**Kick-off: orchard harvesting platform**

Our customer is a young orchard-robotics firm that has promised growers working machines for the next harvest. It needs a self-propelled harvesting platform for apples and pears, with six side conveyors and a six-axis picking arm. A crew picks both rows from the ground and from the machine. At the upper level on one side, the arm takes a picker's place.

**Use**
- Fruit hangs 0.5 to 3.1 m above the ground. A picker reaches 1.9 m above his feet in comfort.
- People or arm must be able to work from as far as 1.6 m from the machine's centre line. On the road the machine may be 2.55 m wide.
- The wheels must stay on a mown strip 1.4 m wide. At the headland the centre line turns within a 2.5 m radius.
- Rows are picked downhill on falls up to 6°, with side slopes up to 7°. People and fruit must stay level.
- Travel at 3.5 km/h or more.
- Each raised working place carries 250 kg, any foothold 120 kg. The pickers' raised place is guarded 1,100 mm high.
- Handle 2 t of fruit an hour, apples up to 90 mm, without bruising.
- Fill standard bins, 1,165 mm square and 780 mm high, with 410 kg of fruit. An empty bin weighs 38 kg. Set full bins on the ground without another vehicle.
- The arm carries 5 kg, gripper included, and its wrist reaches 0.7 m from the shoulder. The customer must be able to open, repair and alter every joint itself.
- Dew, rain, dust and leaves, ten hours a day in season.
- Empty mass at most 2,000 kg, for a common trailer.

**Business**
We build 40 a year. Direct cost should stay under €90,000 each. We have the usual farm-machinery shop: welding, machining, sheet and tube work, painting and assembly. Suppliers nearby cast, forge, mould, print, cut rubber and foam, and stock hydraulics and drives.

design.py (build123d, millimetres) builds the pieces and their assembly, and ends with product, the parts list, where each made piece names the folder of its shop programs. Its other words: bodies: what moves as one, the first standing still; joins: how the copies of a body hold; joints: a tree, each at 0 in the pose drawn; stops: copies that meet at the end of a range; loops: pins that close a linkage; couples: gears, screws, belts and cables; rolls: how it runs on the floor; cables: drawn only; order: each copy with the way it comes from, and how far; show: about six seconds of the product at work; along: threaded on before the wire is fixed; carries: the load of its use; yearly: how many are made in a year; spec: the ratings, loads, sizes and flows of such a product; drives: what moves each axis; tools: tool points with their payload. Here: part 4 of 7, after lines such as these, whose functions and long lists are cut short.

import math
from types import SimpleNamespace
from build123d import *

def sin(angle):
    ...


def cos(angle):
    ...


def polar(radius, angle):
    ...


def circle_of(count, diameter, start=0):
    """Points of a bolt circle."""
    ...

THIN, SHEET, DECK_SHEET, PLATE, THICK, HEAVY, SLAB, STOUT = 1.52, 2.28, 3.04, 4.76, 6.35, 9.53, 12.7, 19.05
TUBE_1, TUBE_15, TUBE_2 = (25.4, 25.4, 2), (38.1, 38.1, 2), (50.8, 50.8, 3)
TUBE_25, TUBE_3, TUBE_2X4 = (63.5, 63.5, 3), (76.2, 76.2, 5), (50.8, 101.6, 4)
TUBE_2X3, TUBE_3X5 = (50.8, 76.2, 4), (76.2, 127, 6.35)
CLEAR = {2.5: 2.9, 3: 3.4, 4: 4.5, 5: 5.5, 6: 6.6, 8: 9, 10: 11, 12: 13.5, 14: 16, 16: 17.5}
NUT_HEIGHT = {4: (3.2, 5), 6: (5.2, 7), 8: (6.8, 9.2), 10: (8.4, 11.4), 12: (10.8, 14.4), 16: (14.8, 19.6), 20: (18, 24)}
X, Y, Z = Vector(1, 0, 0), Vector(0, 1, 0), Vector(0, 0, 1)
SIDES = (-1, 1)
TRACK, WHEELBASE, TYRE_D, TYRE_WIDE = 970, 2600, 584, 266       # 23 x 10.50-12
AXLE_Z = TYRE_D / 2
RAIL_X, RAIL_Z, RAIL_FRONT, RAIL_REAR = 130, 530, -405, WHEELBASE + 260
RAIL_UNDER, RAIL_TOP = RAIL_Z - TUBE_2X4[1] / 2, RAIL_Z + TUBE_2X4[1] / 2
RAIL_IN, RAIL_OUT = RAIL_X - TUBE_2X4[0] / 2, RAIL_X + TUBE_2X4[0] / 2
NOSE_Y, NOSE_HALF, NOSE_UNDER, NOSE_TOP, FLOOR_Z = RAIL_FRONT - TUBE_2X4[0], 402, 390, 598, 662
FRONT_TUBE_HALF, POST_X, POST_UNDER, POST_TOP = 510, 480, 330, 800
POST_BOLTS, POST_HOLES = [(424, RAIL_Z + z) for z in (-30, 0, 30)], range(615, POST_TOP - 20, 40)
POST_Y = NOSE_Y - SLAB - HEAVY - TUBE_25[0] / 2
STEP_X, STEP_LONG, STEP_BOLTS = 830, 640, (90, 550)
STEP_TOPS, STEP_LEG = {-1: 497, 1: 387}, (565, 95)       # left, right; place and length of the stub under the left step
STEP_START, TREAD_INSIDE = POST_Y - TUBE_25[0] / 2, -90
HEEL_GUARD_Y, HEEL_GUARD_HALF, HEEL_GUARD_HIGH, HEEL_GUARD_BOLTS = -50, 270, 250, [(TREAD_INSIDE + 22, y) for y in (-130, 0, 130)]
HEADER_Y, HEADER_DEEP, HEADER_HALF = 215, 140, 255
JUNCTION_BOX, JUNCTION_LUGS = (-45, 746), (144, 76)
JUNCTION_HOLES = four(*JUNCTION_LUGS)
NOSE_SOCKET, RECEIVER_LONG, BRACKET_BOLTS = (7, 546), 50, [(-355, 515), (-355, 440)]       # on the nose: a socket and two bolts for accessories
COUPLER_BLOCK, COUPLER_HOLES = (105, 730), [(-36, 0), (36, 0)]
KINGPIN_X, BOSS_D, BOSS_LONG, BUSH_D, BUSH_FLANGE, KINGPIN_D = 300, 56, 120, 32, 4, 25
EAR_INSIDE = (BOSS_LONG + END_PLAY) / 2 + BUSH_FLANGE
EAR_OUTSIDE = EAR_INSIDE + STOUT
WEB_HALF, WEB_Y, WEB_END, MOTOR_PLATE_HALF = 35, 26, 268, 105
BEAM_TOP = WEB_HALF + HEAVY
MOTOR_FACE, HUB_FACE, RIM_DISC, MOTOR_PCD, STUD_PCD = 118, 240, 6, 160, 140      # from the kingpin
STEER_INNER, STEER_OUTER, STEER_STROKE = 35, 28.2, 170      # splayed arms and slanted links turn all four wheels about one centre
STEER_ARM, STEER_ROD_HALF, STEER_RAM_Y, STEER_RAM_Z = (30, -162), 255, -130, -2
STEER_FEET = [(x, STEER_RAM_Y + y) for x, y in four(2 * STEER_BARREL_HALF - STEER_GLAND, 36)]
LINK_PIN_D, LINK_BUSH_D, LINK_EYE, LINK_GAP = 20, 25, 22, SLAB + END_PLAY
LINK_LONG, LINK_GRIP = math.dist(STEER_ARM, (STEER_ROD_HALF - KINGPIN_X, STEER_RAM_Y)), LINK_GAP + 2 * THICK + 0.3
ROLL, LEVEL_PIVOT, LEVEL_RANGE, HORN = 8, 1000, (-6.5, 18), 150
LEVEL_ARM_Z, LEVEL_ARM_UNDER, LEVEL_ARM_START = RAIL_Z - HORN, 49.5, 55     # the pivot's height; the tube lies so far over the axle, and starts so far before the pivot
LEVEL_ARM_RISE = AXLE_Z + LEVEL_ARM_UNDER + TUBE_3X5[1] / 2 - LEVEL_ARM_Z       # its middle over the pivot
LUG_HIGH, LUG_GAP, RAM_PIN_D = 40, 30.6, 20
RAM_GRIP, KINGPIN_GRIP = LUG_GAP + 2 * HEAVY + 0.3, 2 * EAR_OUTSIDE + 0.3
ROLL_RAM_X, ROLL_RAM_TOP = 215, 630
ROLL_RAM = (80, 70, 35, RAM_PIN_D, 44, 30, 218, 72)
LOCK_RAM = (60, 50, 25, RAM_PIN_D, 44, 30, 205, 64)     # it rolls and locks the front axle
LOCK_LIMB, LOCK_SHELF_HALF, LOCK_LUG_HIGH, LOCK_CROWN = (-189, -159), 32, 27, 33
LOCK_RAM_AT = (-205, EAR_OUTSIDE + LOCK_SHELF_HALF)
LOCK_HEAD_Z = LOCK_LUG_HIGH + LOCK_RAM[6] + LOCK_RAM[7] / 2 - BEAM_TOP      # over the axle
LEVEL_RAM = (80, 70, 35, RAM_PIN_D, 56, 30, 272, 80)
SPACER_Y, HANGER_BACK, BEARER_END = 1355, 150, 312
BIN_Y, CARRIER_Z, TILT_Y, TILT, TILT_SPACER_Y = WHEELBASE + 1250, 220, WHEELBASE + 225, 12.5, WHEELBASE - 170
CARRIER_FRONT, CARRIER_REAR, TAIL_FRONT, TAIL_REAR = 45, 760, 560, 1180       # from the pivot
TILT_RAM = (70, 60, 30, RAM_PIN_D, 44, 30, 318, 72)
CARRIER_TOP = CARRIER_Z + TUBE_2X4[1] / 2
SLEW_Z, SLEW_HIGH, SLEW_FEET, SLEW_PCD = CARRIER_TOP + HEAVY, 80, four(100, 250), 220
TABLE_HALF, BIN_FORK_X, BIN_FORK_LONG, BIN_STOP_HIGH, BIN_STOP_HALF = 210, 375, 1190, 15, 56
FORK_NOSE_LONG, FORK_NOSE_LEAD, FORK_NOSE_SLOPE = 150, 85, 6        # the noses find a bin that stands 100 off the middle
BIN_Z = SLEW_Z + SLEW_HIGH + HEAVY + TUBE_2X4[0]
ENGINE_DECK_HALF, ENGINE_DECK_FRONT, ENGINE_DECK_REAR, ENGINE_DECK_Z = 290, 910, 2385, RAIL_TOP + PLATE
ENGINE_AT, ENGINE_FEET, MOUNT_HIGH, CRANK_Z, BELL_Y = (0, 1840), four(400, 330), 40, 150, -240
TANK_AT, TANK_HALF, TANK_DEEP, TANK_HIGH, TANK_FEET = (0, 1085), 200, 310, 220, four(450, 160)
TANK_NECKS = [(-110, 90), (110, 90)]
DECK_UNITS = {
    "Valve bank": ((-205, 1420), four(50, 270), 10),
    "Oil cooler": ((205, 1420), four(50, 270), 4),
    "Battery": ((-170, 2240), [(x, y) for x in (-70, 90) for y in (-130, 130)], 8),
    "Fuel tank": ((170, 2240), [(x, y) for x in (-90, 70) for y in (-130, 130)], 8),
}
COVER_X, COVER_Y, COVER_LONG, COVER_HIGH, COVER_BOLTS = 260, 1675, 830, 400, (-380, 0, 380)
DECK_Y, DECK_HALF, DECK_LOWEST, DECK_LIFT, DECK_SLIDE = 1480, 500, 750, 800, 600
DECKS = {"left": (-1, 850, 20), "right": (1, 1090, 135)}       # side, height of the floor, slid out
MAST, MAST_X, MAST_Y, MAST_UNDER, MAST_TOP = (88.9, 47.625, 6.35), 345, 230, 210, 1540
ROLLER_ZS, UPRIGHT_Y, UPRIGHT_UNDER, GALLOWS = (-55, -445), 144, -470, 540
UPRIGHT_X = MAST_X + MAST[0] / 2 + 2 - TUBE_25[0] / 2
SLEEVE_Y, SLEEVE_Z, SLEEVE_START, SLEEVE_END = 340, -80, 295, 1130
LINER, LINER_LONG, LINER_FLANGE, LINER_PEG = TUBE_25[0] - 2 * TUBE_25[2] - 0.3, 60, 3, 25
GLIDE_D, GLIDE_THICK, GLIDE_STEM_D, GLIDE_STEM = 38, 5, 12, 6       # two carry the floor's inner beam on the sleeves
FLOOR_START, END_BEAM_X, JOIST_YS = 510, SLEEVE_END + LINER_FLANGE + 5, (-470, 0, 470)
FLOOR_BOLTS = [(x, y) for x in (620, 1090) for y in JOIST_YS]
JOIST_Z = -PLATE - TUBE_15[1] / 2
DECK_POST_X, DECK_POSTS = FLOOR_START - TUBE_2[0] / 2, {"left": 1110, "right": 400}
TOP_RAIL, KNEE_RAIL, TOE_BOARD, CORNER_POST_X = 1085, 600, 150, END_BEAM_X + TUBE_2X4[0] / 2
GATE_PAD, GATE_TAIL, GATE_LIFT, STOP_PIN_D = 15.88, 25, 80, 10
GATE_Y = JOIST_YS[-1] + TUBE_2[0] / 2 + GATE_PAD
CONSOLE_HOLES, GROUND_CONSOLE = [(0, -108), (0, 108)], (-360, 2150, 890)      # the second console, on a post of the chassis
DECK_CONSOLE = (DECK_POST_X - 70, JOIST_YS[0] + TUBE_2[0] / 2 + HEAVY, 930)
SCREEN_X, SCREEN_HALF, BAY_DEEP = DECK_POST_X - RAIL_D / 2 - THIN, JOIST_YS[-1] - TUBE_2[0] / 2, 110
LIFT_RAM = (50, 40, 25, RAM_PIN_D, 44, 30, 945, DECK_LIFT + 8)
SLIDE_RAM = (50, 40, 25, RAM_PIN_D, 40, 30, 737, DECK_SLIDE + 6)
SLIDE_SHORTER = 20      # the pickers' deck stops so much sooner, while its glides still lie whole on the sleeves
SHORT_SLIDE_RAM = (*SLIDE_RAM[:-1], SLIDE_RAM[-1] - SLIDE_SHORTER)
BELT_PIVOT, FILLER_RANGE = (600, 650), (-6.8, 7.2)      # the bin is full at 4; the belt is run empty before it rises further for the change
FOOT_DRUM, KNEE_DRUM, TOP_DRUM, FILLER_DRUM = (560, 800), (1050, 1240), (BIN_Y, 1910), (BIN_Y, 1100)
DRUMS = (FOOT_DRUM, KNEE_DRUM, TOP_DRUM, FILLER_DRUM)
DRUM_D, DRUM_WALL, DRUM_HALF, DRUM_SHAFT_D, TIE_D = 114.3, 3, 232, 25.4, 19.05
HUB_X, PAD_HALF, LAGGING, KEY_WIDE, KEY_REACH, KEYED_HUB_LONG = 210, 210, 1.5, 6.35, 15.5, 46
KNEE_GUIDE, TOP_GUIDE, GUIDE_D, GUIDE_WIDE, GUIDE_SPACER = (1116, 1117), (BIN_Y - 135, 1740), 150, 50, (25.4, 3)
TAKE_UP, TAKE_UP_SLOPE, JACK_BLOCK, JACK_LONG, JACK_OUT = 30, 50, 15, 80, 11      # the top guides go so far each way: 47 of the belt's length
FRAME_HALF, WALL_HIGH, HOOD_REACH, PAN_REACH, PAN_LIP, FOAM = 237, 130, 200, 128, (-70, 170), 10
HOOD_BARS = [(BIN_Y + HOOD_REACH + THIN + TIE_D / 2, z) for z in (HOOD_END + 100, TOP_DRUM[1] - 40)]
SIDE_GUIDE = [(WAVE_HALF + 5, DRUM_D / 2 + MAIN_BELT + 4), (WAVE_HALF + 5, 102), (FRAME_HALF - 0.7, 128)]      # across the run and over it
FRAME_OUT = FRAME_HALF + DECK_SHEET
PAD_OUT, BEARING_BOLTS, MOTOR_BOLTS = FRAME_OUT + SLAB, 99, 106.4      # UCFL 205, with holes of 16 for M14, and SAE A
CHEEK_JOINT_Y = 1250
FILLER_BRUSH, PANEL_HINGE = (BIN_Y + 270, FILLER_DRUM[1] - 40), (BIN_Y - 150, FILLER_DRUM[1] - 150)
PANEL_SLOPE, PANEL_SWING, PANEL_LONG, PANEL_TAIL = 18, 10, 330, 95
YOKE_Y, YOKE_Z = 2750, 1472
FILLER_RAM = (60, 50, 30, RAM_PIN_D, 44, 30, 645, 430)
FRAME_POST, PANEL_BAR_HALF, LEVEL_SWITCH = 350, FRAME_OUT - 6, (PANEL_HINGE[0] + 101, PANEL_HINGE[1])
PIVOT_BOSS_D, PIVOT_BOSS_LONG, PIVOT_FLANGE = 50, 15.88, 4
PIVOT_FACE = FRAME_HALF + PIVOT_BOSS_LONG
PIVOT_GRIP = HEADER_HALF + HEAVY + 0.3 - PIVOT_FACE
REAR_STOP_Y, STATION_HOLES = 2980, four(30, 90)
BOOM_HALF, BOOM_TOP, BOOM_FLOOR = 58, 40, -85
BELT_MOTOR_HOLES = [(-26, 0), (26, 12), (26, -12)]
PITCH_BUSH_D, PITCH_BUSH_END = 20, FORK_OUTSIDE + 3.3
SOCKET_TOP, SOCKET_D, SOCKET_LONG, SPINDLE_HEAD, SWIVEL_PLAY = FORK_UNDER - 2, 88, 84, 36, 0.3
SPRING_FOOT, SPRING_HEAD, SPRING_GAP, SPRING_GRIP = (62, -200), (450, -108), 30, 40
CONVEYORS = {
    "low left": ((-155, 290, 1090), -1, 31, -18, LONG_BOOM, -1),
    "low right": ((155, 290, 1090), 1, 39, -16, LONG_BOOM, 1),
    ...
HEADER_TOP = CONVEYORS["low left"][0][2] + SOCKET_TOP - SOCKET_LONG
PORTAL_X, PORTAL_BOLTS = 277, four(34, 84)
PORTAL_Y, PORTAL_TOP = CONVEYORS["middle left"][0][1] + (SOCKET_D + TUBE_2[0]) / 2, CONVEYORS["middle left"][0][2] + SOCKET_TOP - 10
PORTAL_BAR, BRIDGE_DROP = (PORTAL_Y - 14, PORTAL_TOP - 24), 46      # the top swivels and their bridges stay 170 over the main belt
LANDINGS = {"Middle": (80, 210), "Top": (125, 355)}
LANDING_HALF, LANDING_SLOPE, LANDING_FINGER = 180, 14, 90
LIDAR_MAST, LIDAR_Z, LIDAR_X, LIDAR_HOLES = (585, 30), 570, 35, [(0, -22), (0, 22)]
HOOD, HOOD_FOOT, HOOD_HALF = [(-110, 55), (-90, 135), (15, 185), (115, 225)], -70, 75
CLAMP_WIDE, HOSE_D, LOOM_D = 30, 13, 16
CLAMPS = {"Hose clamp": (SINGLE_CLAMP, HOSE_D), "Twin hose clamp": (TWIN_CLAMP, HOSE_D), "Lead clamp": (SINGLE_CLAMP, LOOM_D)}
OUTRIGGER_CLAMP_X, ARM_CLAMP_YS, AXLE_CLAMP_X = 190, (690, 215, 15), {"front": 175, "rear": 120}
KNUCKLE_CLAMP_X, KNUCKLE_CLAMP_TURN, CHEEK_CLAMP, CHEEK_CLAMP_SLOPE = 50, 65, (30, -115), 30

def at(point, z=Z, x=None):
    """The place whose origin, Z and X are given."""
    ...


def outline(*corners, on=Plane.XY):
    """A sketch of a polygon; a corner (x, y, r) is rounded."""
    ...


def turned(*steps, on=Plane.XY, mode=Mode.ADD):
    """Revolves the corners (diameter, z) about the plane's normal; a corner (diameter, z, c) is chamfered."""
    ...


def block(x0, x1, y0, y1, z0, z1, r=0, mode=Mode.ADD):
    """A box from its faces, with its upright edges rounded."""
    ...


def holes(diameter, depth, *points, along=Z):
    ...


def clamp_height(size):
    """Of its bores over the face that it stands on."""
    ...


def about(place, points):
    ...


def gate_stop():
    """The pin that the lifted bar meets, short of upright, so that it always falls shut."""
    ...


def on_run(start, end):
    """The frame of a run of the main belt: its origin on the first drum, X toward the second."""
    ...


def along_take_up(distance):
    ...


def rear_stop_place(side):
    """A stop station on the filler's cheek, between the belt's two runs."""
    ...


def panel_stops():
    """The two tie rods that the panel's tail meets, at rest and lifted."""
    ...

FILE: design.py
def make_lidar_shelf():
    with BuildPart() as shelf:
        block(HOOD_FOOT, LIDAR_X + 40, -HOOD_HALF, HOOD_HALF, -DECK_SHEET, 0)
        holes(CLEAR[5], DECK_SHEET, *[(LIDAR_X + x, y, -DECK_SHEET) for x, y in LIDAR_HOLES])
    return shelf.part


def make_hood_cheek():
    with BuildPart() as cheek:
        extrude(outline((HOOD_FOOT, -DECK_SHEET), (-25, -DECK_SHEET), (-10, 70, 30), (100, 165, 20), *HOOD[::-1]), THIN)
    return cheek.part


def make_lidar():
    with BuildPart() as lidar:
        turned((0, 0), (68, 0, 2), (68, 40), (62, 44), (62, 84), (68, 88), (68, 120, 8), (0, 120))
        holes(5, 10, *LIDAR_HOLES)
    return lidar.part


# ---- Where each copy stands, what it is joined to, and when it goes in ----

PLACES, HOLDS, BODIES = {}, {}, {"chassis": []}
JOINS, JOINTS, STOPS, LOOPS, COUPLES, DRIVES, CABLES = [], [], [], [], [], [], []


def listed(vector, digits=3):
    return [round(v, digits) for v in vector]


def copies(piece, shape):
    return [place * shape for place in PLACES[piece]]


def join(kind, copy, *others):
    JOINS.extend([copy, other, kind] for other in others)


class Bench:
    """Places the copies of one sub-assembly, in the order in which they go together. Places and ways are in its frame."""

    def __init__(self, name, body, frame=Location()):
        self.name, self.body, self.frame, self.steps = name, body, frame, []

    def aside(self, body, frame):
        """The same bench, seen from another frame."""
        other = Bench(self.name, body, frame)
        other.steps = self.steps
        return other

    def local(self, move):
        """A move that is given in the machine's frame, in this one."""
        return (self.frame.inverse() * Pos(self.frame.position + move)).position

    def point(self, point):
        return listed((self.frame * Pos(Vector(point))).position, 9)

    def way(self, way):
        return listed(((self.frame * Pos(Vector(way))).position - self.frame.position).normalized(), 12)

    def copy(self, piece, place, body=None):
        PLACES.setdefault(piece, []).append(self.frame * place)
        name = f"{piece}-{len(PLACES[piece])}"
        BODIES.setdefault(body or self.body, []).append(name)
        return name

    def step(self, names, way, travel, **words):
        """A way is a direction, or a list of straight moves from the place outward."""
        moves = {"path": [listed(Vector(self.way(m)) * m.length) for m in way]} if isinstance(way, list) else {"from": self.way(way), "travel": travel}
        self.steps.append({"put": list(names), **(words or moves)} if self.steps else {"put": list(names)})

    def put(self, piece, place=Location(), way=None, travel=150, body=None, joins=None, **words):
        """One copy; it comes along its own Z unless a way is given. joins: (kind, copy, copy, ...)."""
        name = self.copy(piece, place, body)
        self.step([name], Plane(place).z_dir if way is None else way, travel, **words)
        if joins:
            join(joins[0], name, *joins[1:])
        return name

    def weld(self, piece, place, *others, way=Z, travel=150):
        return self.put(piece, place, way, travel, joins=("weld", *others) if others else None)

    def screws(self, piece, points, way, travel=40, body=None, then=()):
        """Screws or nuts that bear on the points and come from one way; then: further moves outward."""
        names = [self.copy(piece, at(p, way), body) for p in points]
        self.step(names, [way * travel, *then] if then else way, travel)
        return names

    def unit(self, parts, way, travel=150):
        """The parts (piece, place, body) of one bought unit, in one step."""
        names = [self.copy(*part) for part in parts]
        self.step(names, way, travel)
        return names

    def bearing(self, number, place, inner_body, outer_body, way, travel=40):
        return self.unit([(f"Bearing {number} inner ring", place, inner_body), (f"Bearing {number} outer ring", place, outer_body)], way, travel)

    def mount(self, other, way=Z, travel=300, **words):
        """Brings in what was built aside on another bench."""
        self.steps.append({"group": other.name, "steps": other.steps})
        self.step(["@" + other.name], way, travel, **words)

    def joint(self, name, on, moves, point, axis, kind="hinge", **words):
        JOINTS.append({"name": name, "type": kind, "on": on, "moves": moves, "at": self.point(point), "axis": self.way(axis), **words})

    def ram(self, name, piece, ram, on, foot, pushes, head, axis, way, travel=150):
        """A ram or gas spring between two pins."""
        along, (closed, stroke) = Vector(head) - Vector(foot), ram[-2:]
        places = [at(p, along.cross(axis), along) for p in (foot, head)]
        names = self.unit([(f"{piece} barrel", places[0], f"{name} barrel"), (f"{piece} rod", places[1], f"{name} rod")], way, travel)
        self.joint(f"{name} foot", on, f"{name} barrel", foot, axis)
        self.joint(f"{name} stroke", f"{name} barrel", f"{name} rod", head, along, "slide",
                   range=listed([closed - along.length, closed + stroke - along.length], 1))
        LOOPS.append({"between": [f"{name} rod", pushes], "at": self.point(head), "axis": self.way(axis)})
        return names


def drive(joint, by, rated, peak, speed, brake=False):
    DRIVES.append({"joint": joint, "by": list(by), "rated": rated, "peak": peak, "speed": speed, "brake": brake})


def cable(diameter, *stations, finish="black rubber"):
    """A cable or hose through stations (bench, body, point, way); without a way, it runs from the station before to the one after."""
    points = [Vector(bench.point(point)) for bench, _, point, *_ in stations]
    chords = [(b - a).normalized() for a, b in zip(points, points[1:])]
    ways = [bench.way(way[0]) if way else listed((before + after).normalized()) for (bench, _, _, *way), before, after in zip(stations, [chords[0], *chords], [*chords, chords[-1]])]
    CABLES.append({"d": diameter, "finish": finish, "through": [[station[1], listed(point, 1), way] for station, point, way in zip(stations, points, ways)]})


def via(bench, *points, body=None):
    return [(bench, body or bench.body, point) for point in points]


def weld_clamp(bench, piece, point, out, along, other):
    """Its plate is welded on before painting, and its halves are closed when the line is laid. Gives a bench amid its bores, with X along them."""
    place = at(point, out, along)
    bench.weld(piece, place, other, way=out, travel=60)
    return bench.aside(bench.body, bench.frame * place * Pos(0, 0, clamp_height(CLAMPS[piece][0])))


def through_clamp(clamp, across=0, out=0):
    return [(clamp, clamp.body, (end * CLAMP_WIDE / 2, across, out), X) for end in SIDES]


def clevis(bench, base, out, axis, *others, lug="Ram lug", high=LUG_HIGH):
    """Two lugs on a face; gives the middle of their pin."""
    for side in SIDES:
        bench.weld(lug, at(Vector(base) + axis * (side * (LUG_GAP + HEAVY) / 2 - HEAVY / 2), axis, out.cross(axis)), *others, way=out, travel=60)
    return Vector(base) + out * high


def pin(bench, middle, way, body=None, piece="Ram pin", grip=RAM_GRIP, size=16, then=(), nut_then=()):
    head = Vector(middle) + way * (grip / 2 - 0.15)
    copy, = bench.screws(piece, [head], way, round(grip + NUT_HEIGHT[size][1] + 3.4, 1), body, then)
    bench.screws(f"Lock nut M{size}", [head - way * grip], -way, 30, body, nut_then)
    return copy


def kingpin(bench, middle, way, body=None):
    pin(bench, middle, way, body, "Kingpin", KINGPIN_GRIP, 20)


def hanger_pin(bench, middle, then=()):
    pin(bench, middle, X, None, "Hanger pin", KINGPIN_GRIP, 20, then)


def rivet_nuts(bench, points, tube, way=Z):
    for nut in bench.screws("Rivet nut", points, way):
        join("crimp", nut, tube)


def bush(bench, boss_copy, middle, axis):
    for side in SIDES:
        bench.put("Flanged bush", at(Vector(middle) + axis * (side * BOSS_LONG / 2), side * axis), travel=40, joins=("press", boss_copy))


def build_axle(name, place):
    """The beam of a steered, driven axle; its steering ram is on its -Y side."""
    axle = Bench(f"{name} axle", f"{name} axle", place)
    bottom = axle.put("Axle bottom plate", Pos(0, 0, -BEAM_TOP))
    webs = [axle.weld("Axle web", at((0, side * WEB_Y + THICK / 2, 0), -Y, X), bottom) for side in SIDES]
    axle.top = axle.weld("Axle top plate", Pos(0, 0, WEB_HALF), *webs)
    bosses = [(axle.weld("Pin boss", Pos(side * KINGPIN_X, 0, 0), bottom, axle.top), (side * KINGPIN_X, 0, 0), Z) for side in SIDES]
    bosses.append((axle.weld("Pin boss", at((0, 0, 0), Y), *webs, way=Y), (0, 0, 0), Y))
    if name == "rear":
        axle.ram_foot = clevis(axle, (-ROLL_RAM_X, 0, BEAM_TOP), Z, Y, axle.top)
    else:
        stub = axle.weld("Lock stub", at((LOCK_RAM_AT[0], -35, -BEAM_TOP - TUBE_25[1] / 2), Z, Y), bottom, way=-Z)
        axle.ram_foot = clevis(axle, (*LOCK_RAM_AT, -BEAM_TOP), Z, Y, stub, lug="Lock lug", high=LOCK_LUG_HIGH)
    for side in SIDES:
        x = side * AXLE_CLAMP_X[name]       # the front axle rises close under the rails, so its clamps stand on the web
        seat = ((x, -WEB_Y - THICK / 2, 0), -Y, side * X, webs[0]) if name == "front" else ((x, 0, BEAM_TOP), Z, -Y, axle.top)
        HOLDS[axle.body, side] = weld_clamp(axle, "Hose clamp", *seat)
    for boss_copy, middle, axis in bosses:
        bush(axle, boss_copy, middle, axis)
    return axle


def fit_knuckles(axle, name):
    for side, hand in zip(SIDES, ("left", "right")[::1 if name == "front" else -1]):
        body, out = f"{name} {hand} knuckle", side * X
        knuckle = Bench(body, body, axle.frame * Pos(side * KINGPIN_X, 0, 0))
        plate = knuckle.put("Motor plate", at(out * (MOTOR_FACE - SLAB), out, Y))
        ears = [knuckle.weld("Knuckle ear", at((0, 0, z), Z, out), plate, way=-out) for z in (EAR_INSIDE, -EAR_OUTSIDE)]
        along = out * cos(KNUCKLE_CLAMP_TURN) + Y * sin(KNUCKLE_CLAMP_TURN)
        HOLDS[f"{name} knuckle", side] = weld_clamp(knuckle, "Hose clamp", (side * KNUCKLE_CLAMP_X, 0, EAR_OUTSIDE), Z, along, ears[0])
        arm = knuckle.weld("Steering arm", at((0, 0, STEER_RAM_Z - side * SLAB / 2), side * Z, out), plate, way=-out)
        knuckle.put("Link sleeve", Pos(side * STEER_ARM[0], STEER_ARM[1], STEER_RAM_Z), travel=30, joins=("press", arm))
        axle.mount(knuckle, out, 100)
        kingpin(axle, (side * KINGPIN_X, 0, 0), Z, body)
        face, wheel = at(out * (KINGPIN_X + MOTOR_FACE), out, Y), f"{name} {hand} wheel"
        motor = axle.unit([("Wheel motor", face, body), ("Wheel hub", face, wheel)], out, 90)
        for y, z in circle_of(4, MOTOR_PCD, 45):
            axle.screws("Bolt M12x30", [(side * (KINGPIN_X + MOTOR_FACE + 18), y, z)], out, 35, body, then=[Vector(0, y, z) * 2])
        axle.joint(f"{name} {hand} steering", axle.body, body, (side * KINGPIN_X, 0, 0), Z, **({"range": sorted([side * STEER_INNER, -side * STEER_OUTER])} if hand == "right" else {}))
        axle.joint(wheel, body, wheel, out * (TRACK / 2), X if name == "front" else -X)
        drive(wheel, motor, 700, 900, 220, brake=True)


def build_link(name, place):
    link = Bench(name, name, place)
    lower = link.put("Steering link", Pos(0, 0, -LINK_GAP / 2 - THICK))
    link.upper = link.weld("Steering link", Pos(0, 0, LINK_GAP / 2), link.weld("Link spacer", at((LINK_LONG / 2, 0, 0), X, Y), lower))
    return link


def fit_steering(machine, name, place):
    """Ram, knuckles, links and wheels go on when the beam hangs in the machine."""
    axle = machine.aside(f"{name} axle", place)
    middle, rod = Pos(0, STEER_RAM_Y, STEER_RAM_Z), f"{name} steering rod"
    ram = axle.unit([("Steering ram barrel", middle, None), ("Steering ram rod", middle, rod)], [Z * 5, X * 850])
    axle.screws("Bolt M10x20", [(x, y, -BEAM_TOP) for x, y in STEER_FEET], -Z)
    axle.joint(f"{name} steering stroke", axle.body, rod, middle.position, X, "slide", range=[-STEER_STROKE / 2, STEER_STROKE / 2])
    drive(f"{name} right steering", ram, 1250, 2300, 15)
    fit_knuckles(axle, name)
    for side, hand in zip(SIDES, ("left", "right")[::1 if name == "front" else -1]):
        link, knuckle, wheel = (f"{name} {hand} {part}" for part in ("link", "knuckle", "wheel"))
        inner, outer = Vector(side * STEER_ROD_HALF, STEER_RAM_Y, STEER_RAM_Z), Vector(side * (KINGPIN_X + STEER_ARM[0]), STEER_ARM[1], STEER_RAM_Z)
        axle.put("Link sleeve", Pos(inner), travel=30, body=rod, joins=("press", ram[1]))
        plates = build_link(link, place * at(inner, Z, outer - inner))
        axle.mount(plates, -Y, 80)
        for eye in (inner, outer):
            join("press", pin(axle, eye, Z, link, "Link pin", LINK_GRIP), plates.upper)
        axle.joint(link, rod, link, inner, Z)
        LOOPS.append({"between": [link, knuckle], "at": axle.point(outer), "axis": axle.way(Z)})
        centre = at((side * TRACK / 2, 0, 0), side * X, Y)
        forward = at((side * TRACK / 2, 0, 0), X if name == "front" else -X, Z)
        axle.unit([("Rim", centre, wheel), ("Tyre", forward, wheel)], side * X, 280)
        studs = [(centre * Pos(x, y, KINGPIN_X + HUB_FACE + RIM_DISC - TRACK / 2)).position for x, y in circle_of(5, STUD_PCD)]
        axle.screws("Bolt M12x20", studs, side * X, 40, wheel)

def build_chassis():
    frame = Bench("machine", "chassis")
    along_x = lambda x, y, z=RAIL_Z, side=1: at((x, y, z), Z, side * X)
    front = frame.put("Front tube", along_x(-FRONT_TUBE_HALF, RAIL_FRONT - TUBE_2X4[0] / 2))
    frame.rails = rails = {side: frame.weld("Chassis rail", at((side * RAIL_X, RAIL_FRONT, RAIL_Z), Z, Y), front) for side in SIDES}
    feet, bearers = [], {}
    for y, out in ((SPACER_Y, -Y), (TILT_SPACER_Y, Y)):
        spacer, face = frame.weld("Rail spacer", along_x(-RAIL_IN, y), *rails.values()), Vector(0, y, RAIL_Z) + out * (TUBE_2X4[0] / 2)
        feet.append(clevis(frame, face + out * HEAVY, out, X, frame.weld("Ram pad", at(face, out, X), spacer, way=out)))
    frame.level_foot, frame.tilt_foot = feet
    frame.filler_foot = clevis(frame, (0, TILT_SPACER_Y, RAIL_TOP), Z, X, spacer)
    for side in SIDES:
        rail, out = rails[side], side * X
        frame.weld("Post pad", at((0, NOSE_Y - SLAB * (side < 0), 0), -side * Y, out), front, way=-Y)
        frame.weld("Axle hanger", at((0, WHEELBASE + side * (EAR_INSIDE + STOUT / 2) + STOUT / 2, AXLE_Z), -Y, X), *rails.values(), way=-Z)
        for hanger, pivot, start in (("Arm hanger", (LEVEL_PIVOT, LEVEL_ARM_Z), LEVEL_PIVOT), ("Carrier hanger", (TILT_Y, CARRIER_Z), RAIL_REAR - HANGER_BACK)):
            ties = [frame.weld("Hanger tie", at((0, start, z + HEAVY * (side < 0)), side * Z, out), rail, way=-out, travel=40) for z in (RAIL_UNDER + 15, RAIL_TOP - 15 - HEAVY)]
            frame.weld(hanger, at((side * (EAR_OUTSIDE - STOUT / 2) - STOUT / 2, *pivot), X, Y), *ties, way=-Z, travel=250)
        bearers[side] = frame.weld("Bearer", along_x(side * RAIL_OUT, BELT_PIVOT[0] - 60, side=side), rail)
        frame.weld("Portal pad", Pos(side * PORTAL_X, PORTAL_Y, RAIL_TOP), frame.weld("Bearer", along_x(side * RAIL_OUT, PORTAL_Y, side=side), rail))
    header = frame.weld("Header", Location(), *rails.values())
    for side in SIDES:
        frame.weld("Pivot plate", at((side * (HEADER_HALF + HEAVY / 2) - HEAVY / 2, 0, 0), X, Y), header, bearers[side], way=side * X)
    frame.sockets = {name: weld_socket(frame, name, header) for name in ("low left", "low right")}
    rivet_nuts(frame, [(x, NOSE_Y, z) for x, z in BRACKET_BOLTS[:1]], front, -Y)
    frame.weld("Nose socket", at((NOSE_SOCKET[0], NOSE_Y, NOSE_SOCKET[1]), Z, -Y), front, way=-Y)
    frame.weld("Nose plate", Location(), front, header, way=-Y, travel=700)
    frame.lift_feet = {hand: weld_masts(frame, side) for hand, (side, _, _) in DECKS.items()}
    x, y, z = GROUND_CONSOLE
    post = frame.weld("Short deck post", at((x, y, RAIL_TOP), X, Z), frame.weld("Outrigger", along_x(-RAIL_OUT, y, side=-1), rails[-1]))
    frame.console_face = at((x - TUBE_2[0] / 2 - HEAVY, y + 70, z), -X, -Y)
    frame.weld("Console plate", frame.console_face, post, way=-X)
    frame.weld("Engine deck", Pos(0, 0, RAIL_TOP), *rails.values(), travel=1000)
    for side in SIDES:
        frame.weld("Roll bracket", at((0, WHEELBASE + side * (LUG_GAP + HEAVY) / 2 + HEAVY / 2, 0), -Y, X), *rails.values())
    frame.put("Header pad", Pos(0, 0, HEADER_TOP), -Y, 200, joins=("glue", header))
    return frame


def fit_running_gear(machine):
    front_place, rear_place = Pos(0, 0, AXLE_Z), Pos(0, WHEELBASE, AXLE_Z) * Rot(0, 0, 180)
    arm, pivot = Bench("level arm", "level arm"), Vector(0, LEVEL_PIVOT, LEVEL_ARM_Z)
    start = pivot + Vector(0, -LEVEL_ARM_START, LEVEL_ARM_RISE)
    tube = arm.put("Level arm", at(start, Z, -Y))
    end = arm.weld("Level arm end", at(start, Y, -X), tube, way=Y)
    horns = [arm.weld("Level horn", at(pivot + X * (side * (LUG_GAP + HEAVY) / 2 - HEAVY / 2), X, Y), tube, end) for side in SIDES]
    hub = arm.weld("Pin boss", at(pivot, X), *horns, way=X)
    for side in SIDES:
        arm.weld("Level arm cheek", at(pivot + X * (side * (TUBE_3X5[0] + HEAVY) / 2 - HEAVY / 2), X, Y), tube, hub, way=side * X)
    arm.weld("Front hanger", at((0, -EAR_INSIDE, AXLE_Z), -Y, X), tube, way=-Z)
    hangers = [arm.weld("Lock hanger", at((0, LOCK_RAM_AT[1] + side * (LOCK_SHELF_HALF + STOUT / 2) + STOUT / 2, AXLE_Z), -Y, X), tube, way=-Z) for side in SIDES]
    shelf = Vector(*LOCK_RAM_AT, AXLE_Z + LOCK_HEAD_Z) + X * LOCK_LUG_HIGH
    lock_head = clevis(arm, shelf, -X, Y, arm.weld("Lock shelf", at(shelf, -X, Y), *hangers), lug="Lock lug", high=LOCK_LUG_HIGH)
    for side in SIDES:
        HOLDS[arm.body, side] = [weld_clamp(arm, "Twin hose clamp", (side * TUBE_3X5[0] / 2, y, start.Z), side * X, -Y, tube) for y in ARM_CLAMP_YS]
    bush(arm, hub, pivot, X)
    machine.mount(arm, -Z, 250)
    hanger_pin(machine, pivot)
    horn = pivot + Vector(0, -20, HORN)
    ram = machine.ram("level ram", "Level ram", LEVEL_RAM, "chassis", machine.level_foot, arm.body, horn, X, Z, 120)
    pin(machine, machine.level_foot, X)
    pin(machine, horn, X, arm.body)
    # The range is the arm's; it pitches the machine by about -3 to 7 degrees, at which the bin carrier still clears the ground by 50
    machine.joint("level pitch", "chassis", arm.body, pivot, X, range=list(LEVEL_RANGE))
    drive("level pitch", ram, 7500, 9200, 2, brake=True)    # no ram has a brake: load-holding valves lock its oil in

    front = build_axle("front", front_place)
    machine.mount(front, -Z, 200)
    kingpin(machine, front_place.position, -Y, arm.body)
    foot = front.point(front.ram_foot)
    ram = machine.ram("lock ram", "Lock ram", LOCK_RAM, front.body, foot, arm.body, lock_head, Y, [-X * 100, Z * 600])
    pin(machine, foot, Y, front.body, nut_then=[Z * 120, -X * 100, Z * 600])
    pin(machine, lock_head, Y, arm.body, nut_then=[-X * 100, Z * 600])
    # The lock ram floats while both decks are in and down; at all other times it holds the axle, and moves only in step with the roll ram
    machine.joint("front axle swing", arm.body, front.body, front_place.position, Y, range=[-ROLL, ROLL])
    drive("front axle swing", ram, 2700, 4500, 1, brake=True)
    STOPS.extend({"joint": "front axle swing", "at": side * ROLL, "between": [front.top, tube]} for side in SIDES)
    fit_steering(machine, "front", front_place)

    rear = build_axle("rear", rear_place)
    machine.mount(rear, -Z, 200)
    kingpin(machine, rear_place.position, Y)
    foot, head = rear.point(rear.ram_foot), (ROLL_RAM_X, WHEELBASE, ROLL_RAM_TOP)
    ram = machine.ram("roll ram", "Roll ram", ROLL_RAM, rear.body, foot, "chassis", head, Y, [X * 29, Vector(40, 0, 60), Z * 600])
    pin(machine, foot, -Y, rear.body, then=[-Y * 120, -Z * 400])
    pin(machine, head, -Y)
    machine.joint("level roll", "chassis", rear.body, rear_place.position, Y, range=[-ROLL, ROLL])
    drive("level roll", ram, 5900, 9800, 1, brake=True)
    fit_steering(machine, "rear", rear_place)


def fit_front(machine):
    # Each step is welded to its post at one height, not pinned in the post's row of holes
    for side in SIDES:
        post, out, top = Bench(f"post {side}", "chassis"), side * X, STEP_TOPS[side]
        upright = post.put("Front post", at((side * POST_X, POST_Y, POST_UNDER), X, Z))
        post.weld("Post flange", at((0, NOSE_Y - SLAB - HEAVY * (side < 0), 0), -side * Y, out), upright, way=Y)
        post.weld("Receiver", at((side * POST_X, POST_Y - TUBE_25[0] / 2, RAIL_Z), Z, -Y), upright, way=-Y)
        arm = post.weld("Step arm", at((side * (POST_X + TUBE_25[0] / 2), POST_Y, top - TUBE_2[1] / 2), Z, out), upright, way=out)
        if side < 0:
            post.weld("Step leg", at((-STEP_LEG[0], POST_Y, top - TUBE_2[1]), X, -Z), arm, way=-Z)
        beam = post.weld("Step beam", at((side * STEP_X, STEP_START, top - TUBE_2[1] / 2), Z, Y), arm, way=out)
        rivet_nuts(post, [(side * STEP_X, STEP_START + y, top) for y in STEP_BOLTS], beam)
        post.put("Step", at((side * STEP_X, STEP_START + STEP_LONG / 2, top), Z, out))
        post.screws("Button screw M8x20", [(side * STEP_X, STEP_START + y, top + PLATE) for y in STEP_BOLTS], Z, 80)
        post.put("Heel guard", at((side * STEP_X, HEEL_GUARD_Y, top), Z, out), -out, 60)
        spots = [(side * (STEP_X + x), HEEL_GUARD_Y + y) for x, y in HEEL_GUARD_BOLTS]
        post.screws("Button screw M8x20", [(*spot, top + PLATE) for spot in spots], Z, HEEL_GUARD_HIGH + 20)
        post.screws("Lock nut M8", [(*spot, top - DECK_SHEET) for spot in spots], -Z, 20)
        machine.mount(post, -Y, 60)
        machine.screws("Bolt M10x20", [(side * x, NOSE_Y - SLAB - HEAVY, z) for x, z in POST_BOLTS], -Y, 90)
    machine.screws("Bolt M8x16", [(x, NOSE_Y - DECK_SHEET, z) for x, z in BRACKET_BOLTS], -Y)
    machine.screws("Lock nut M8", [(x, NOSE_Y, z) for x, z in BRACKET_BOLTS[1:]], Y, 20, then=[-Z * 200])
    for piece, (x, z), pattern, screw, thick in (("Junction box", JUNCTION_BOX, JUNCTION_HOLES, "Screw M6x12", 6), ("Coupler block", COUPLER_BLOCK, COUPLER_HOLES, "Screw M6x30", 24)):
        machine.put(piece, at((x, HEADER_Y, z), -Y, X))
        machine.screws(screw, [(x + a, HEADER_Y - thick, z + b) for a, b in pattern], -Y)


def fit_carrier(machine):
    """It tilts until the full bin's rear feet stand on the ground and lift it off the stops, and the machine drives out from under it.

    With the filler raised, the noses are backed under an empty bin, and a picker pushes that up the forks with 160 N while the carrier rises.
    """
    carrier, pivot, horn = Bench("carrier", "carrier"), Vector(0, TILT_Y, CARRIER_Z), Vector(0, TILT_Y, RAIL_Z)
    hub, beams, tails = carrier.put("Pin boss", at(pivot, X)), [], []
    for side in SIDES:
        beam_x = side * (LUG_GAP / 2 + HEAVY + TUBE_2X4[0] / 2)
        plate = carrier.weld("Carrier horn", at(pivot + X * (side * (LUG_GAP + HEAVY) / 2 - HEAVY / 2), X, Y), hub, way=side * X)
        beams.append(carrier.weld("Carrier beam", at(pivot + Vector(beam_x, CARRIER_FRONT), Z, Y), plate, way=side * X))
        tails.append(carrier.weld("Carrier tail", at(pivot + X * (beam_x + side * (TUBE_2X4[0] + HEAVY) / 2 - HEAVY / 2), X, Y), beams[-1], way=side * X))
    carrier.weld("Slew plate", Pos(0, BIN_Y, CARRIER_TOP), *beams, *tails)
    bush(carrier, hub, pivot, X)
    ram = carrier.ram("tilt ram", "Tilt ram", TILT_RAM, "chassis", machine.tilt_foot, carrier.body, horn, X, Z)
    pin(carrier, horn, X)
    machine.mount(carrier, Y, 450)
    hanger_pin(machine, pivot, then=[X * 10, Y * 400])
    pin(machine, machine.tilt_foot, X)
    machine.joint("bin tilt", "chassis", carrier.body, pivot, -X, range=[0, TILT])
    drive("bin tilt", ram, 6500, 10300, 3, brake=True)


def fit_turntable(machine):
    place = Pos(0, BIN_Y, SLEW_Z)
    unit = machine.unit([("Slew drive", place, "carrier"), ("Slew ring", place, "turntable")], Z)
    machine.screws("Bolt M12x30", [(x, BIN_Y + y, CARRIER_TOP) for x, y in SLEW_FEET], -Z, body="carrier")
    table = Bench("turntable", "turntable", Pos(0, BIN_Y, BIN_Z))
    plate = table.put("Turntable", Pos(0, 0, -TUBE_2X4[0] - HEAVY))
    forks = [table.weld("Bin fork", at((side * BIN_FORK_X, -BIN_FORK_LONG / 2, -TUBE_2X4[0] / 2), X, Y), plate) for side in SIDES]
    for side, fork in zip(SIDES, forks):
        for end in SIDES:
            stop = table.weld("Bin stop", at((side * BIN_FORK_X, end * BIN_FORK_LONG / 2, 0), end * Y, -end * X), fork, way=end * Y)
            down = Vector(0, end * cos(FORK_NOSE_SLOPE), -sin(FORK_NOSE_SLOPE))
            root = (side * BIN_FORK_X, end * (BIN_FORK_LONG / 2 + THICK + HEAVY / 2 * sin(FORK_NOSE_SLOPE)), BIN_STOP_HIGH - HEAVY / 2)
            table.weld("Fork nose", at(root, (side * X).cross(down), side * X), stop, way=end * Y)
    machine.mount(table, Z, 100)
    machine.screws("Bolt M12x25", [(x, BIN_Y + y, BIN_Z - TUBE_2X4[0]) for x, y in circle_of(6, SLEW_PCD)], Z, body="turntable")
    machine.put("Bin", Pos(0, BIN_Y, BIN_Z), body="turntable", joins=("rests", *forks))
    machine.joint("turntable", "carrier", "turntable", place.position, Z)
    drive("turntable", unit, 150, 600, 30, brake=True)      # no brake: its worm locks itself


def bolt_down(bench, size, length, points, z, thick, under):
    """Bolts from above, lock nuts from below."""
    bench.screws(f"Bolt M{size}x{length}", [(x, y, z + thick) for x, y in points], Z, length + 5)
    bench.screws(f"Lock nut M{size}", [(x, y, z - under) for x, y in points], -Z, 20)


def fit_power(machine):
    top = ENGINE_DECK_Z
    tank = Bench("oil tank", "chassis", Pos(*TANK_AT, top))
    floor = tank.put("Tank floor")
    body = tank.weld("Tank body", Location(), floor)
    for side in SIDES:
        tank.weld("Tank end", at((side * (TANK_HALF + DECK_SHEET / 2) - DECK_SHEET / 2, 0, 0), X, Y), floor, body, way=side * X)
    for x, y in TANK_NECKS:
        tank.weld("Tank neck", Pos(x, y, TANK_HIGH), body)
    tank.weld("Suction port", at((0, TANK_DEEP / 2, 60), Y), body, way=Y)
    machine.mount(tank)
    bolt_down(machine, 8, 20, about(TANK_AT, TANK_FEET), top, DECK_SHEET, PLATE)

    feet = about(ENGINE_AT, ENGINE_FEET)
    machine.screws("Engine mount", [(x, y, top) for x, y in feet], Z)
    machine.screws("Bolt M10x20", [(x, y, RAIL_TOP) for x, y in feet], -Z, 25)
    engine = Bench("engine", "chassis", Pos(*ENGINE_AT, top + MOUNT_HIGH))
    engine.put("Engine")
    engine.put("Pump set", at((0, BELL_Y, CRANK_Z), -Y, X))
    engine.screws("Bolt M12x35", [(side * MOTOR_BOLTS / 2, BELL_Y - 15, CRANK_Z) for side in SIDES], -Y, 38)
    machine.mount(engine, Z, 500)
    machine.screws("Bolt M10x25", [(x, y, top + MOUNT_HIGH + 10) for x, y in feet], Z, 30)
    for name, (place, holes_at, thick) in DECK_UNITS.items():
        machine.put(name, Pos(*place, top), travel=400)
        bolt_down(machine, 8, 25 if thick > 6 else 20, about(place, holes_at), top, thick, PLATE)
    for side in SIDES:
        machine.put("Engine cover", at((0, COVER_Y, top), Z, side * X), travel=30)
        bolt_down(machine, 6, 16, [(side * (COVER_X + 19), COVER_Y + y) for y in COVER_BOLTS], top, THIN, PLATE)
    fit_console(machine, machine.console_face)


def weld_masts(frame, side):
    """Gives the foot of the lift ram."""
    bench, masts = frame.aside("chassis", Pos(0, DECK_Y, 0) * Rot(0, 0, 90 - 90 * side)), []
    for end in SIDES:
        y = end * (MAST_Y + TUBE_2X4[0] / 2)
        outrigger = bench.weld("Outrigger", Pos(RAIL_OUT, y, RAIL_Z), frame.rails[side])
        masts.append(bench.weld("Mast", at((MAST_X, end * MAST_Y, MAST_UNDER), -end * Y, Z), outrigger, way=X))
        bench.weld("Mast back", at((MAST_X, y, RAIL_TOP), X, Z), masts[-1], outrigger, way=X)
        bench.weld("Outrigger cap", at((MAST_X + MAST[0] / 2, y, RAIL_Z), X, Y), outrigger, way=X)
        if end == -side:
            HOLDS["outrigger", side] = weld_clamp(bench, "Twin hose clamp", (OUTRIGGER_CLAMP_X, y, RAIL_UNDER), -Z, end * Y, outrigger)
    sill = bench.weld("Mast sill", at((UPRIGHT_X - 2, MAST[2] - MAST_Y, MAST_UNDER + TUBE_2[1] / 2), Z, Y), *masts, way=-Z)
    return bench.point(clevis(bench, (UPRIGHT_X, 0, MAST_UNDER + TUBE_2[1]), Z, Y, sill))


def fit_console(bench, face):
    bench.put("Console", face, -X)
    bench.screws("Bolt M8x16", [(face * Pos(x, y, 6)).position for x, y in CONSOLE_HOLES], Plane(face).z_dir)


def fit_guards(deck, end_beam, rear_post, front_post):
    """Pickers get in at the front, under the top rail; the knee bar there lifts, and falls shut behind them."""
    front, half = JOIST_YS[-1], TUBE_2[0] / 2
    corner = deck.weld("Corner post", at((CORNER_POST_X, front, -PLATE), X, Z), end_beam)
    inner_rails = []
    for z in (KNEE_RAIL, TOP_RAIL):
        deck.weld("Guard rail", Pos(0, 0, z), corner, rear_post, way=X - Y)
        inner_rails.append(deck.weld("Inner rail", at((DECK_POST_X, JOIST_YS[0] + half, z), Z, Y), rear_post, front_post, way=X))
    screen = deck.weld("Lift screen", at((SCREEN_X, 0, 0), X, Y), rear_post, front_post, *inner_rails, way=-X)      # stitch welds
    deck.weld("Console shield", Location(), screen, way=-X)
    deck.weld("Front rail", Pos(FLOOR_START, front, TOP_RAIL), front_post, corner)
    hinge = at((DECK_POST_X, GATE_Y, KNEE_RAIL), -Y, X)
    pad = deck.weld("Gate pad", hinge, front_post, way=Y)
    cradle = deck.weld("Gate cradle", at((CORNER_POST_X - HEAVY / 2, front + half, KNEE_RAIL - TUBE_15[1] / 2), X, Y), corner, way=Y)
    stop = deck.put("Stop pin", at((hinge * Pos(*gate_stop(), GATE_PAD)).position, Y), travel=30, joins=("press", pad))
    middle = hinge.position + Y * (SPRING_GRIP / 2)
    bar = deck.put("Drop bar", Pos(middle - X * GATE_TAIL), -X, 800, "drop bar")
    deck.screws("Shoulder screw", [hinge.position + Y * SPRING_GRIP], Y, 55)
    deck.joint("drop bar", deck.body, "drop bar", middle, -Y, range=[0, GATE_LIFT], holds_by="hand")
    STOPS.extend({"joint": "drop bar", "at": end, "between": [bar, other]} for end, other in ((0, cradle), (GATE_LIFT, stop)))


def fit_deck(machine, hand):
    side, height, slid = DECKS[hand]
    place = Pos(0, DECK_Y, height) * Rot(0, 0, 90 - 90 * side)
    carriage, deck = Bench(f"{hand} carriage", f"{hand} carriage", place), Bench(f"{hand} deck", f"{hand} deck", place * Pos(slid, 0, 0))
    beam = carriage.put("Carriage beam", at((UPRIGHT_X + TUBE_25[0], TUBE_25[0] / 2 - SLEEVE_Y, SLEEVE_Z), Z, Y))
    uprights = [carriage.weld("Carriage upright", at((UPRIGHT_X, end * UPRIGHT_Y, UPRIGHT_UNDER), X, Z), beam, way=-X) for end in SIDES]
    head = carriage.weld("Carriage head", at((UPRIGHT_X, TUBE_25[0] / 2 - UPRIGHT_Y, GALLOWS + TUBE_25[1] / 2), Z, Y), *uprights)
    lift_head = clevis(carriage, (UPRIGHT_X, 0, GALLOWS), -Z, Y, head)
    for end, upright in zip(SIDES, uprights):
        for z in ROLLER_ZS:
            carriage.weld("Mast roller", at((MAST_X, end * (UPRIGHT_Y + TUBE_25[0] / 2), z), end * Y), upright, way=end * Y, travel=60)
        carriage.weld("Slide sleeve", Pos(SLEEVE_START, end * SLEEVE_Y, SLEEVE_Z), beam, way=end * Y)
    slide_foot = clevis(carriage, (UPRIGHT_X + TUBE_25[0], 0, SLEEVE_Z - TUBE_25[1] / 2), -Z, Y, beam)
    foot = (place.inverse() * Pos(*machine.lift_feet[hand])).position
    lift = carriage.ram(f"{hand} lift ram", "Lift ram", LIFT_RAM, "chassis", foot, carriage.body, lift_head, Y, -X)
    pin(carriage, lift_head, Y)
    machine.mount(carriage, Z, 1400)
    frame = machine.aside("chassis", place)
    pin(frame, foot, Y)

    end_x, under = END_BEAM_X + TUBE_2X4[0] / 2, -PLATE - TUBE_2X4[1]
    end_beam = deck.put("Deck end beam", at((end_x, -DECK_HALF, under + TUBE_2X4[1] / 2), Z, Y))
    tubes = [deck.weld("Slide tube", Pos(SLEEVE_START + 40, end * SLEEVE_Y, SLEEVE_Z), end_beam, way=-X) for end in SIDES]
    joists = [deck.weld("Deck joist", Pos(FLOOR_START + TUBE_15[0], y, JOIST_Z), end_beam) for y in JOIST_YS]
    inner = deck.weld("Deck inner beam", at((FLOOR_START + TUBE_15[0] / 2, 5 - DECK_HALF, JOIST_Z), Z, Y), *joists)
    slide_head = clevis(deck, (end_x, 0, under), -Z, Y, end_beam)
    posts = [deck.weld("Tall deck post" if hand == "left" else "Short deck post", at((DECK_POST_X, y, -42), X, Z), inner, way=-X) for y in JOIST_YS[::2]]
    if hand == "left":
        face = at(DECK_CONSOLE, Y, X)
        deck.weld("Console plate", face, posts[0], way=Y)
        deck.weld("Stirrup", Location(), joists[-1], way=-Z)
        fit_guards(deck, end_beam, *posts)
        fit_console(deck, face)
    for joist, y in zip(joists, JOIST_YS):
        rivet_nuts(deck, [(*spot, -PLATE) for spot in FLOOR_BOLTS if spot[1] == y], joist)
    if hand == "left":
        floor = Bench("pickers' floor", deck.body, deck.frame)
        tread = floor.put("Deck floor")
        for turn in (0, 180):
            floor.weld("Toe board", Pos((FLOOR_START + END_BEAM_X) / 2, 0, 0) * Rot(0, 0, turn), tread)
        deck.mount(floor, [Z * 60, -Y * 1100])
    else:
        deck.put("Deck floor", way=Z, travel=60)
        fit_robot_tray(deck)
    for x, y in FLOOR_BOLTS:
        deck.screws("Button screw M8x20", [(x, y, THICK * (hand == "right"))], Z, 70, then=[-Y * (y / 3) + Z * 100, Z * 1200] if hand == "left" else ())

    if hand == "right":
        fit_tray_units(deck)
    for end, tube in zip(SIDES, tubes):
        seat = Pos(FLOOR_START + TUBE_15[0] / 2, end * SLEEVE_Y, JOIST_Z - TUBE_15[1] / 2)
        deck.put("Deck glide", seat, [-Z * (GLIDE_STEM + 0.3), -end * Y * 80, -Z * 200], joins=("press", inner))
        deck.put("Slide liner", Pos(SLEEVE_END - slid, end * SLEEVE_Y, SLEEVE_Z), -X, 850, carriage.body)
        deck.put("Slide plug", Pos(SLEEVE_START, end * SLEEVE_Y, SLEEVE_Z), -X, 60, joins=("press", tube))
    frame.mount(deck, X, 900)
    for end, wall in ((end, wall) for end in SIDES for wall in SIDES):
        frame.screws("Button screw M6x6", [(SLEEVE_END - LINER_PEG, end * SLEEVE_Y + wall * TUBE_25[0] / 2, SLEEVE_Z)], wall * Y, 10, carriage.body)
    slide_head += X * slid
    piece, size, shorter = ("Short slide ram", SHORT_SLIDE_RAM, SLIDE_SHORTER) if hand == "left" else ("Slide ram", SLIDE_RAM, 0)
    slide = frame.ram(f"{hand} slide ram", piece, size, carriage.body, slide_foot, deck.body, slide_head, Y, -Z, 60)
    pin(frame, slide_foot, -side * Y, carriage.body)
    pin(frame, slide_head, -side * Y, deck.body)
    # The mast rollers turn, though they are drawn as one piece each
    frame.joint(f"{hand} deck lift", "chassis", carriage.body, (MAST_X, 0, sum(ROLLER_ZS) / 2), Z, "slide", range=[DECK_LOWEST - height, DECK_LOWEST + DECK_LIFT - height])
    frame.joint(f"{hand} deck slide", carriage.body, deck.body, (SLEEVE_END, 0, SLEEVE_Z), X, "slide", range=[-slid, DECK_SLIDE - shorter - slid])
    drive(f"{hand} deck lift", lift, 6000, 12000, 100, brake=True)
    drive(f"{hand} deck slide", slide, 6000, 12000, 100, brake=True)
    deck.carriage, deck.side = frame.aside(carriage.body, place), side
    return deck


def fit_flange_bearing(bench, centre, side, body):
    place = at((side * PAD_OUT, *centre), side * X, Y)
    bench.unit([("Flange bearing", place, None), ("Flange bearing ring", place * Rot(0, 0, 90 * side), body)], side * X, 60)
    bench.screws("Set screw M6x6", [(side * (PAD_OUT + 31.5), centre[0], centre[1] + DRUM_SHAFT_D / 2 + 6)], Z, 15, body)
    bench.screws("Bolt M14x25", [(side * (PAD_OUT + 13), centre[0] + end * BEARING_BOLTS / 2, centre[1]) for end in SIDES], side * X)


def weld_landing(bench, name, centre, radius, bearer, side=-1):
    """Lays a landing's plate on a round edge, turned over for a swivel on the right; gives the place of its pad, and its copy."""
    place = Pos(0, *centre) * Rot(-LANDING_SLOPE, 0, 90) * Pos(-LANDINGS[name][0], 0, radius + THIN)
    plate, pad = (place * at((0, 0, z * (side > 0)), -side * Z, X) for z in (-THIN, FOAM))
    return pad, bench.weld(f"{name} landing plate", plate, bearer)


def pad_landing(bench, name, place, plate, way=Z):
    bench.put(f"{name} landing pad", place, way, joins=("glue", plate))


def pad_guide(bench, toward, side, guide):
    """Lines a guide's wing, from the knee toward another drum."""
    run = (Vector(0, *toward) - Vector(0, *KNEE_DRUM)).normalized()
    up = X.cross(run) * math.copysign(1, run.Y)
    inner, outer = (Vector(side * x, *KNEE_DRUM) + up * z for x, z in SIDE_GUIDE[1:])
    normal = run.cross(outer - inner).normalized()
    bench.put("Guide pad", at(inner - normal * (FOAM * (normal.Z < 0)), normal, run), up, joins=("glue", guide))


def fit_hood(frame):
    hood = Bench("filler hood", frame.body)
    shell = hood.put("Filler hood")
    for spot in HOOD_BARS:
        hood.weld("Hood bar", Pos(0, *spot), shell, way=Y)
    hood.put("Hood pad", way=-Y - Z, joins=("glue", shell))
    frame.mount(hood, Y, 400)
    for side in SIDES:
        frame.screws("Bolt M10x20", [(side * FRAME_OUT, *spot) for spot in HOOD_BARS], side * X)

def build_main_belt(machine):
    frame = Bench("belt frame", "belt frame")
    across = lambda side, x, thick, centre=(0, 0), way=Y: at((side * (x + thick / 2) - thick / 2, *centre), X, way)
    jack = lambda side, back: (side * (FRAME_OUT + JACK_OUT), *along_take_up(-back))
    push, jack_lug = Vector(0, *polar(1, TAKE_UP_SLOPE)), JACK_BLOCK + TAKE_UP + SLAB
    bed = frame.put("Boom bed", on_run(KNEE_DRUM, TOP_DRUM))
    filler = {side: frame.weld("Filler cheek", across(side, FRAME_HALF, DECK_SHEET), bed, way=side * X) for side in SIDES}
    incline = {side: frame.weld("Incline cheek", across(side, FRAME_HALF, DECK_SHEET), filler[side], way=side * X) for side in SIDES}
    frame.weld("Incline bed", on_run(FOOT_DRUM, KNEE_DRUM), *incline.values(), way=Z - Y, travel=200)
    side_guides = []
    for side, hand in zip(SIDES, ("Left", "Right")):
        lower = frame.weld(f"{hand} incline guide", on_run(FOOT_DRUM, KNEE_DRUM), incline[side], way=-Y, travel=800)
        upper = frame.weld("Boom guide", on_run(KNEE_DRUM, TOP_DRUM) * Pos(math.dist(KNEE_DRUM, TOP_DRUM) / 2, 0, 0) * Rot(0, 0, 90 + 90 * side), filler[side])
        side_guides += [(FOOT_DRUM, side, lower), (TOP_DRUM, side, upper)]
    frame.weld("Foot pan", on_run(FOOT_DRUM, KNEE_DRUM), *incline.values(), way=-Y - Z, travel=100)
    ties = [frame.weld("Tie rod", Pos(0, *spot), *filler.values(), way=-Y) for spot in panel_stops()]
    plates = [frame.weld("Yoke plate", across(side, FRAME_OUT, THICK, (YOKE_Y, YOKE_Z)), filler[side], way=side * X) for side in SIDES]
    yoke = frame.weld("Filler yoke", Pos(-FRAME_OUT, YOKE_Y, YOKE_Z), *plates, way=-Z)
    ram_head = clevis(frame, (0, YOKE_Y, YOKE_Z - TUBE_2[1] / 2), -Z, X, yoke)
    for side in SIDES:
        frame.weld("Pivot boss", across(side, FRAME_HALF, PIVOT_BOSS_LONG, BELT_PIVOT), incline[side], way=side * X)
        frame.weld("Jack lug", at(jack(side, jack_lug), push, -side * X), filler[side], way=side * X)
        for centre in (*DRUMS, FILLER_BRUSH):
            cheek = (incline if centre[0] < CHEEK_JOINT_Y else filler)[side]
            if side > 0 and centre == TOP_DRUM:
                frame.weld("Motor pad", across(side, FRAME_OUT, SLAB, centre, Z), cheek, way=X)
            elif side < 0 or centre != FILLER_BRUSH:
                frame.weld("Bearing pad", across(side, FRAME_OUT, SLAB, centre), cheek, way=side * X)
    frame.sockets, landings, corner = {}, {}, 1.5 * TUBE_2[2]
    for hand, name in zip(SIDES, ("top left", "top right")):
        _, y, z = CONVEYORS[name][0]
        y, top = y + (SOCKET_D + TUBE_2[0]) / 2, z + SOCKET_TOP - BRIDGE_DROP
        posts = [frame.weld("Frame post", at((side * (FRAME_OUT + TUBE_2[0] / 2), y, top + 4), X, -Z), filler[side], way=side * X) for side in SIDES]
        bridge = frame.weld("Frame bridge", Pos(-FRAME_OUT, y, top - TUBE_2[1] / 2), *posts)
        landings[hand] = weld_landing(frame, "Top", (y + TUBE_2[0] / 2 - corner, top - corner), corner, bridge, hand)
        frame.sockets[name] = weld_socket(frame, name, bridge)

    for hand in SIDES:
        pad_landing(frame, "Top", *landings[hand], [Z * 4, -hand * X * 700])
    for lined in side_guides:
        pad_guide(frame, *lined)
    wheels = {}
    for name, centre, way in zip(("foot", "knee", "top", "filler"), DRUMS, (Y, 0.5 * Y - Z, -push, Y - Z)):
        body = f"{name} drum"
        drum = Bench(body, body, Pos(0, *centre))
        wheels[name] = drum.put("Drum shell")
        for side in SIDES:
            drum.weld("Keyed hub" if (name, side) == ("top", 1) else "Drum hub", at((side * HUB_X, 0, 0), side * X, -Z), wheels[name], way=side * X)
        if name == "top":
            wheels[name] = drum.put("Drum lagging", way=X, travel=470, joins=("glue", wheels[name]))
        drum.screws("Set screw M8x16", [(side * (HUB_X + 10), 0, DRUM_SHAFT_D / 2 + 16) for side in SIDES], Z, 50)
        frame.mount(drum, way, 250)
        frame.put("Drive drum shaft" if name == "top" else "Drum shaft", Pos(0, *centre), -X, 600, body)
        for side in SIDES[:1 if name == "top" else 2]:
            fit_flange_bearing(frame, centre, side, body)
        frame.joint("main belt" if name == "top" else body, frame.body, body, (0, *centre), -X)
    face = at((PAD_OUT, *TOP_DRUM), X, Z)
    drive("main belt", frame.unit([("Belt motor", face, None), ("Belt motor shaft", face, "top drum")], X, 80), 50, 190, 200)
    frame.screws("Bolt M12x30", [(PAD_OUT + 15, TOP_DRUM[0], TOP_DRUM[1] + side * MOTOR_BOLTS / 2) for side in SIDES], X)
    guides = {}
    for name, centre in (("knee guide", KNEE_GUIDE), ("top guide", TOP_GUIDE)):
        axle = Bench(name, frame.body, Pos(0, *centre))
        axle.put("Guide axle")
        axle.put("Guide spacer", Pos(GUIDE_WIDE + 0.3 - FRAME_HALF, 0, 0), X, 450)
        for side, body in zip(SIDES, (f"left {name}", f"right {name}")):
            guides[body] = axle.put("Guide wheel", at((side * FRAME_HALF, 0, 0), -side * X), side * X, 60, body)
            axle.joint(body, frame.body, body, (side * (FRAME_HALF - GUIDE_WIDE / 2), 0, 0), -X)
        frame.mount(axle, -Z if centre == KNEE_GUIDE else -push, 250)
    for side in SIDES:
        frame.screws("Bolt M10x20", [(side * FRAME_OUT, *KNEE_GUIDE)], side * X)
        screw = Bench(f"jack screw {side}", frame.body)
        screw.screws("Bolt M10x80", [jack(side, JACK_BLOCK + JACK_LONG)], -push)
        screw.put("Thin nut M10", at(jack(side, jack_lug), -push), push, JACK_LONG)
        frame.mount(screw, -push, 60)
        frame.screws("Thin nut M10", [jack(side, jack_lug - SLAB)], push)
        frame.put("Jack block", at((side * FRAME_OUT, *TOP_GUIDE), side * X, push))
        frame.screws("Bolt M10x40", [(side * (FRAME_OUT + STOUT), *TOP_GUIDE)], side * X, 50)
        station = rear_stop_place(side)
        for x, y in STATION_HOLES:
            frame.put("Clinch nut M6", at((station * Pos(x, y, -DECK_SHEET)).position, -side * X), travel=10, joins=("press", filler[side]))
        frame.put("Stop station", station)
        frame.screws("Screw M6x12", [(station * Pos(x, y, 4)).position for x, y in STATION_HOLES], side * X, 80)
    belt = frame.put("Wave belt", in_place="wound")     # it is drawn in open, and a rod closes its lacing
    COUPLES.extend({"follows": f"{name} drum", "drive": "main belt", "between": [wheels[name], wheels["top"]], "belt": belt} for name in ("foot", "knee", "filler"))
    COUPLES.extend({"follows": name, "drive": "main belt", "between": [wheel, wheels["top"]], "belt": belt, "crossed": True} for name, wheel in guides.items())
    fit_hood(frame)

    face = at((FRAME_OUT, *FILLER_BRUSH), X, Z)
    drive("filler brush", frame.unit([("Belt gearmotor", face, None), ("Belt gearmotor shaft", face, "filler brush")], X, 60), 7, 14, 600)
    frame.screws("Screw M5x10", [(face * Pos(a, b, -DECK_SHEET)).position for a, b in BELT_MOTOR_HOLES], -X, 20)
    frame.put("Filler brush", at((0, *FILLER_BRUSH), X, Y), Y, 250, "filler brush")
    frame.put("Filler brush shaft", Pos(0, *FILLER_BRUSH), -X, 560, "filler brush")
    frame.screws("Set screw M6x10", [(-210, FILLER_BRUSH[0], FILLER_BRUSH[1] + DRUM_SHAFT_D / 2 + 10)], Z, 15, "filler brush")
    frame.screws("Set screw M5x8", [(FRAME_OUT - 22, FILLER_BRUSH[0], FILLER_BRUSH[1] + 12)], Z, 15, "filler brush")
    fit_flange_bearing(frame, FILLER_BRUSH, -1, "filler brush")
    frame.joint("filler brush", frame.body, "filler brush", (0, *FILLER_BRUSH), X)

    frame.screws("Level switch", [(FRAME_OUT, *LEVEL_SWITCH)], X)
    frame.screws("Thin nut M12x1", [(FRAME_HALF, *LEVEL_SWITCH)], -X)
    panel = Bench("sensing panel", "sensing panel", Pos(0, *PANEL_HINGE) * Rot(-PANEL_SLOPE, 0, 0))
    plate = panel.weld("Sensing panel", Pos(0, 0, DRUM_SHAFT_D / 2), panel.put("Panel bar"))
    panel.put("Panel pad", Pos(0, 0, DRUM_SHAFT_D / 2 + DECK_SHEET), joins=("glue", plate))
    frame.mount(panel, (0, cos(PANEL_SLOPE), -sin(PANEL_SLOPE)), 600)
    for side in SIDES:
        frame.put("Pitch bush", at((side * (PANEL_BAR_HALF - BOOM_HALF), *PANEL_HINGE), side * X), travel=15, body=panel.body)
        frame.screws("Bolt M8x25", [(side * (PANEL_BAR_HALF - BOOM_HALF + PITCH_BUSH_END), *PANEL_HINGE)], side * X, body=panel.body)
    frame.joint("sensing panel", frame.body, panel.body, (0, *PANEL_HINGE), X, range=[0, PANEL_SWING], holds_by="load")
    STOPS.extend({"joint": "sensing panel", "at": end, "between": [plate, tie]} for end, tie in zip((0, PANEL_SWING), ties))

    machine.mount(frame, [Y * 40, Z * 1300])
    for side in SIDES:
        machine.put("Pivot sleeve", at((side * PIVOT_FACE, *BELT_PIVOT), side * X), travel=20, body=frame.body)
        machine.screws("Bolt M12x30", [(side * (PIVOT_FACE + PIVOT_GRIP + PIVOT_FLANGE), *BELT_PIVOT)], side * X, 40, frame.body)
    ram = machine.ram("filler ram", "Filler ram", FILLER_RAM, "chassis", machine.filler_foot, frame.body, ram_head, X, [Y * 50, X * 900])
    pin(machine, machine.filler_foot, X)
    pin(machine, ram_head, X, frame.body)
    machine.joint("filler lift", "chassis", frame.body, (0, *BELT_PIVOT), X, range=list(FILLER_RANGE))
    drive("filler lift", ram, 7000, 20000, 2, brake=True)
    return frame
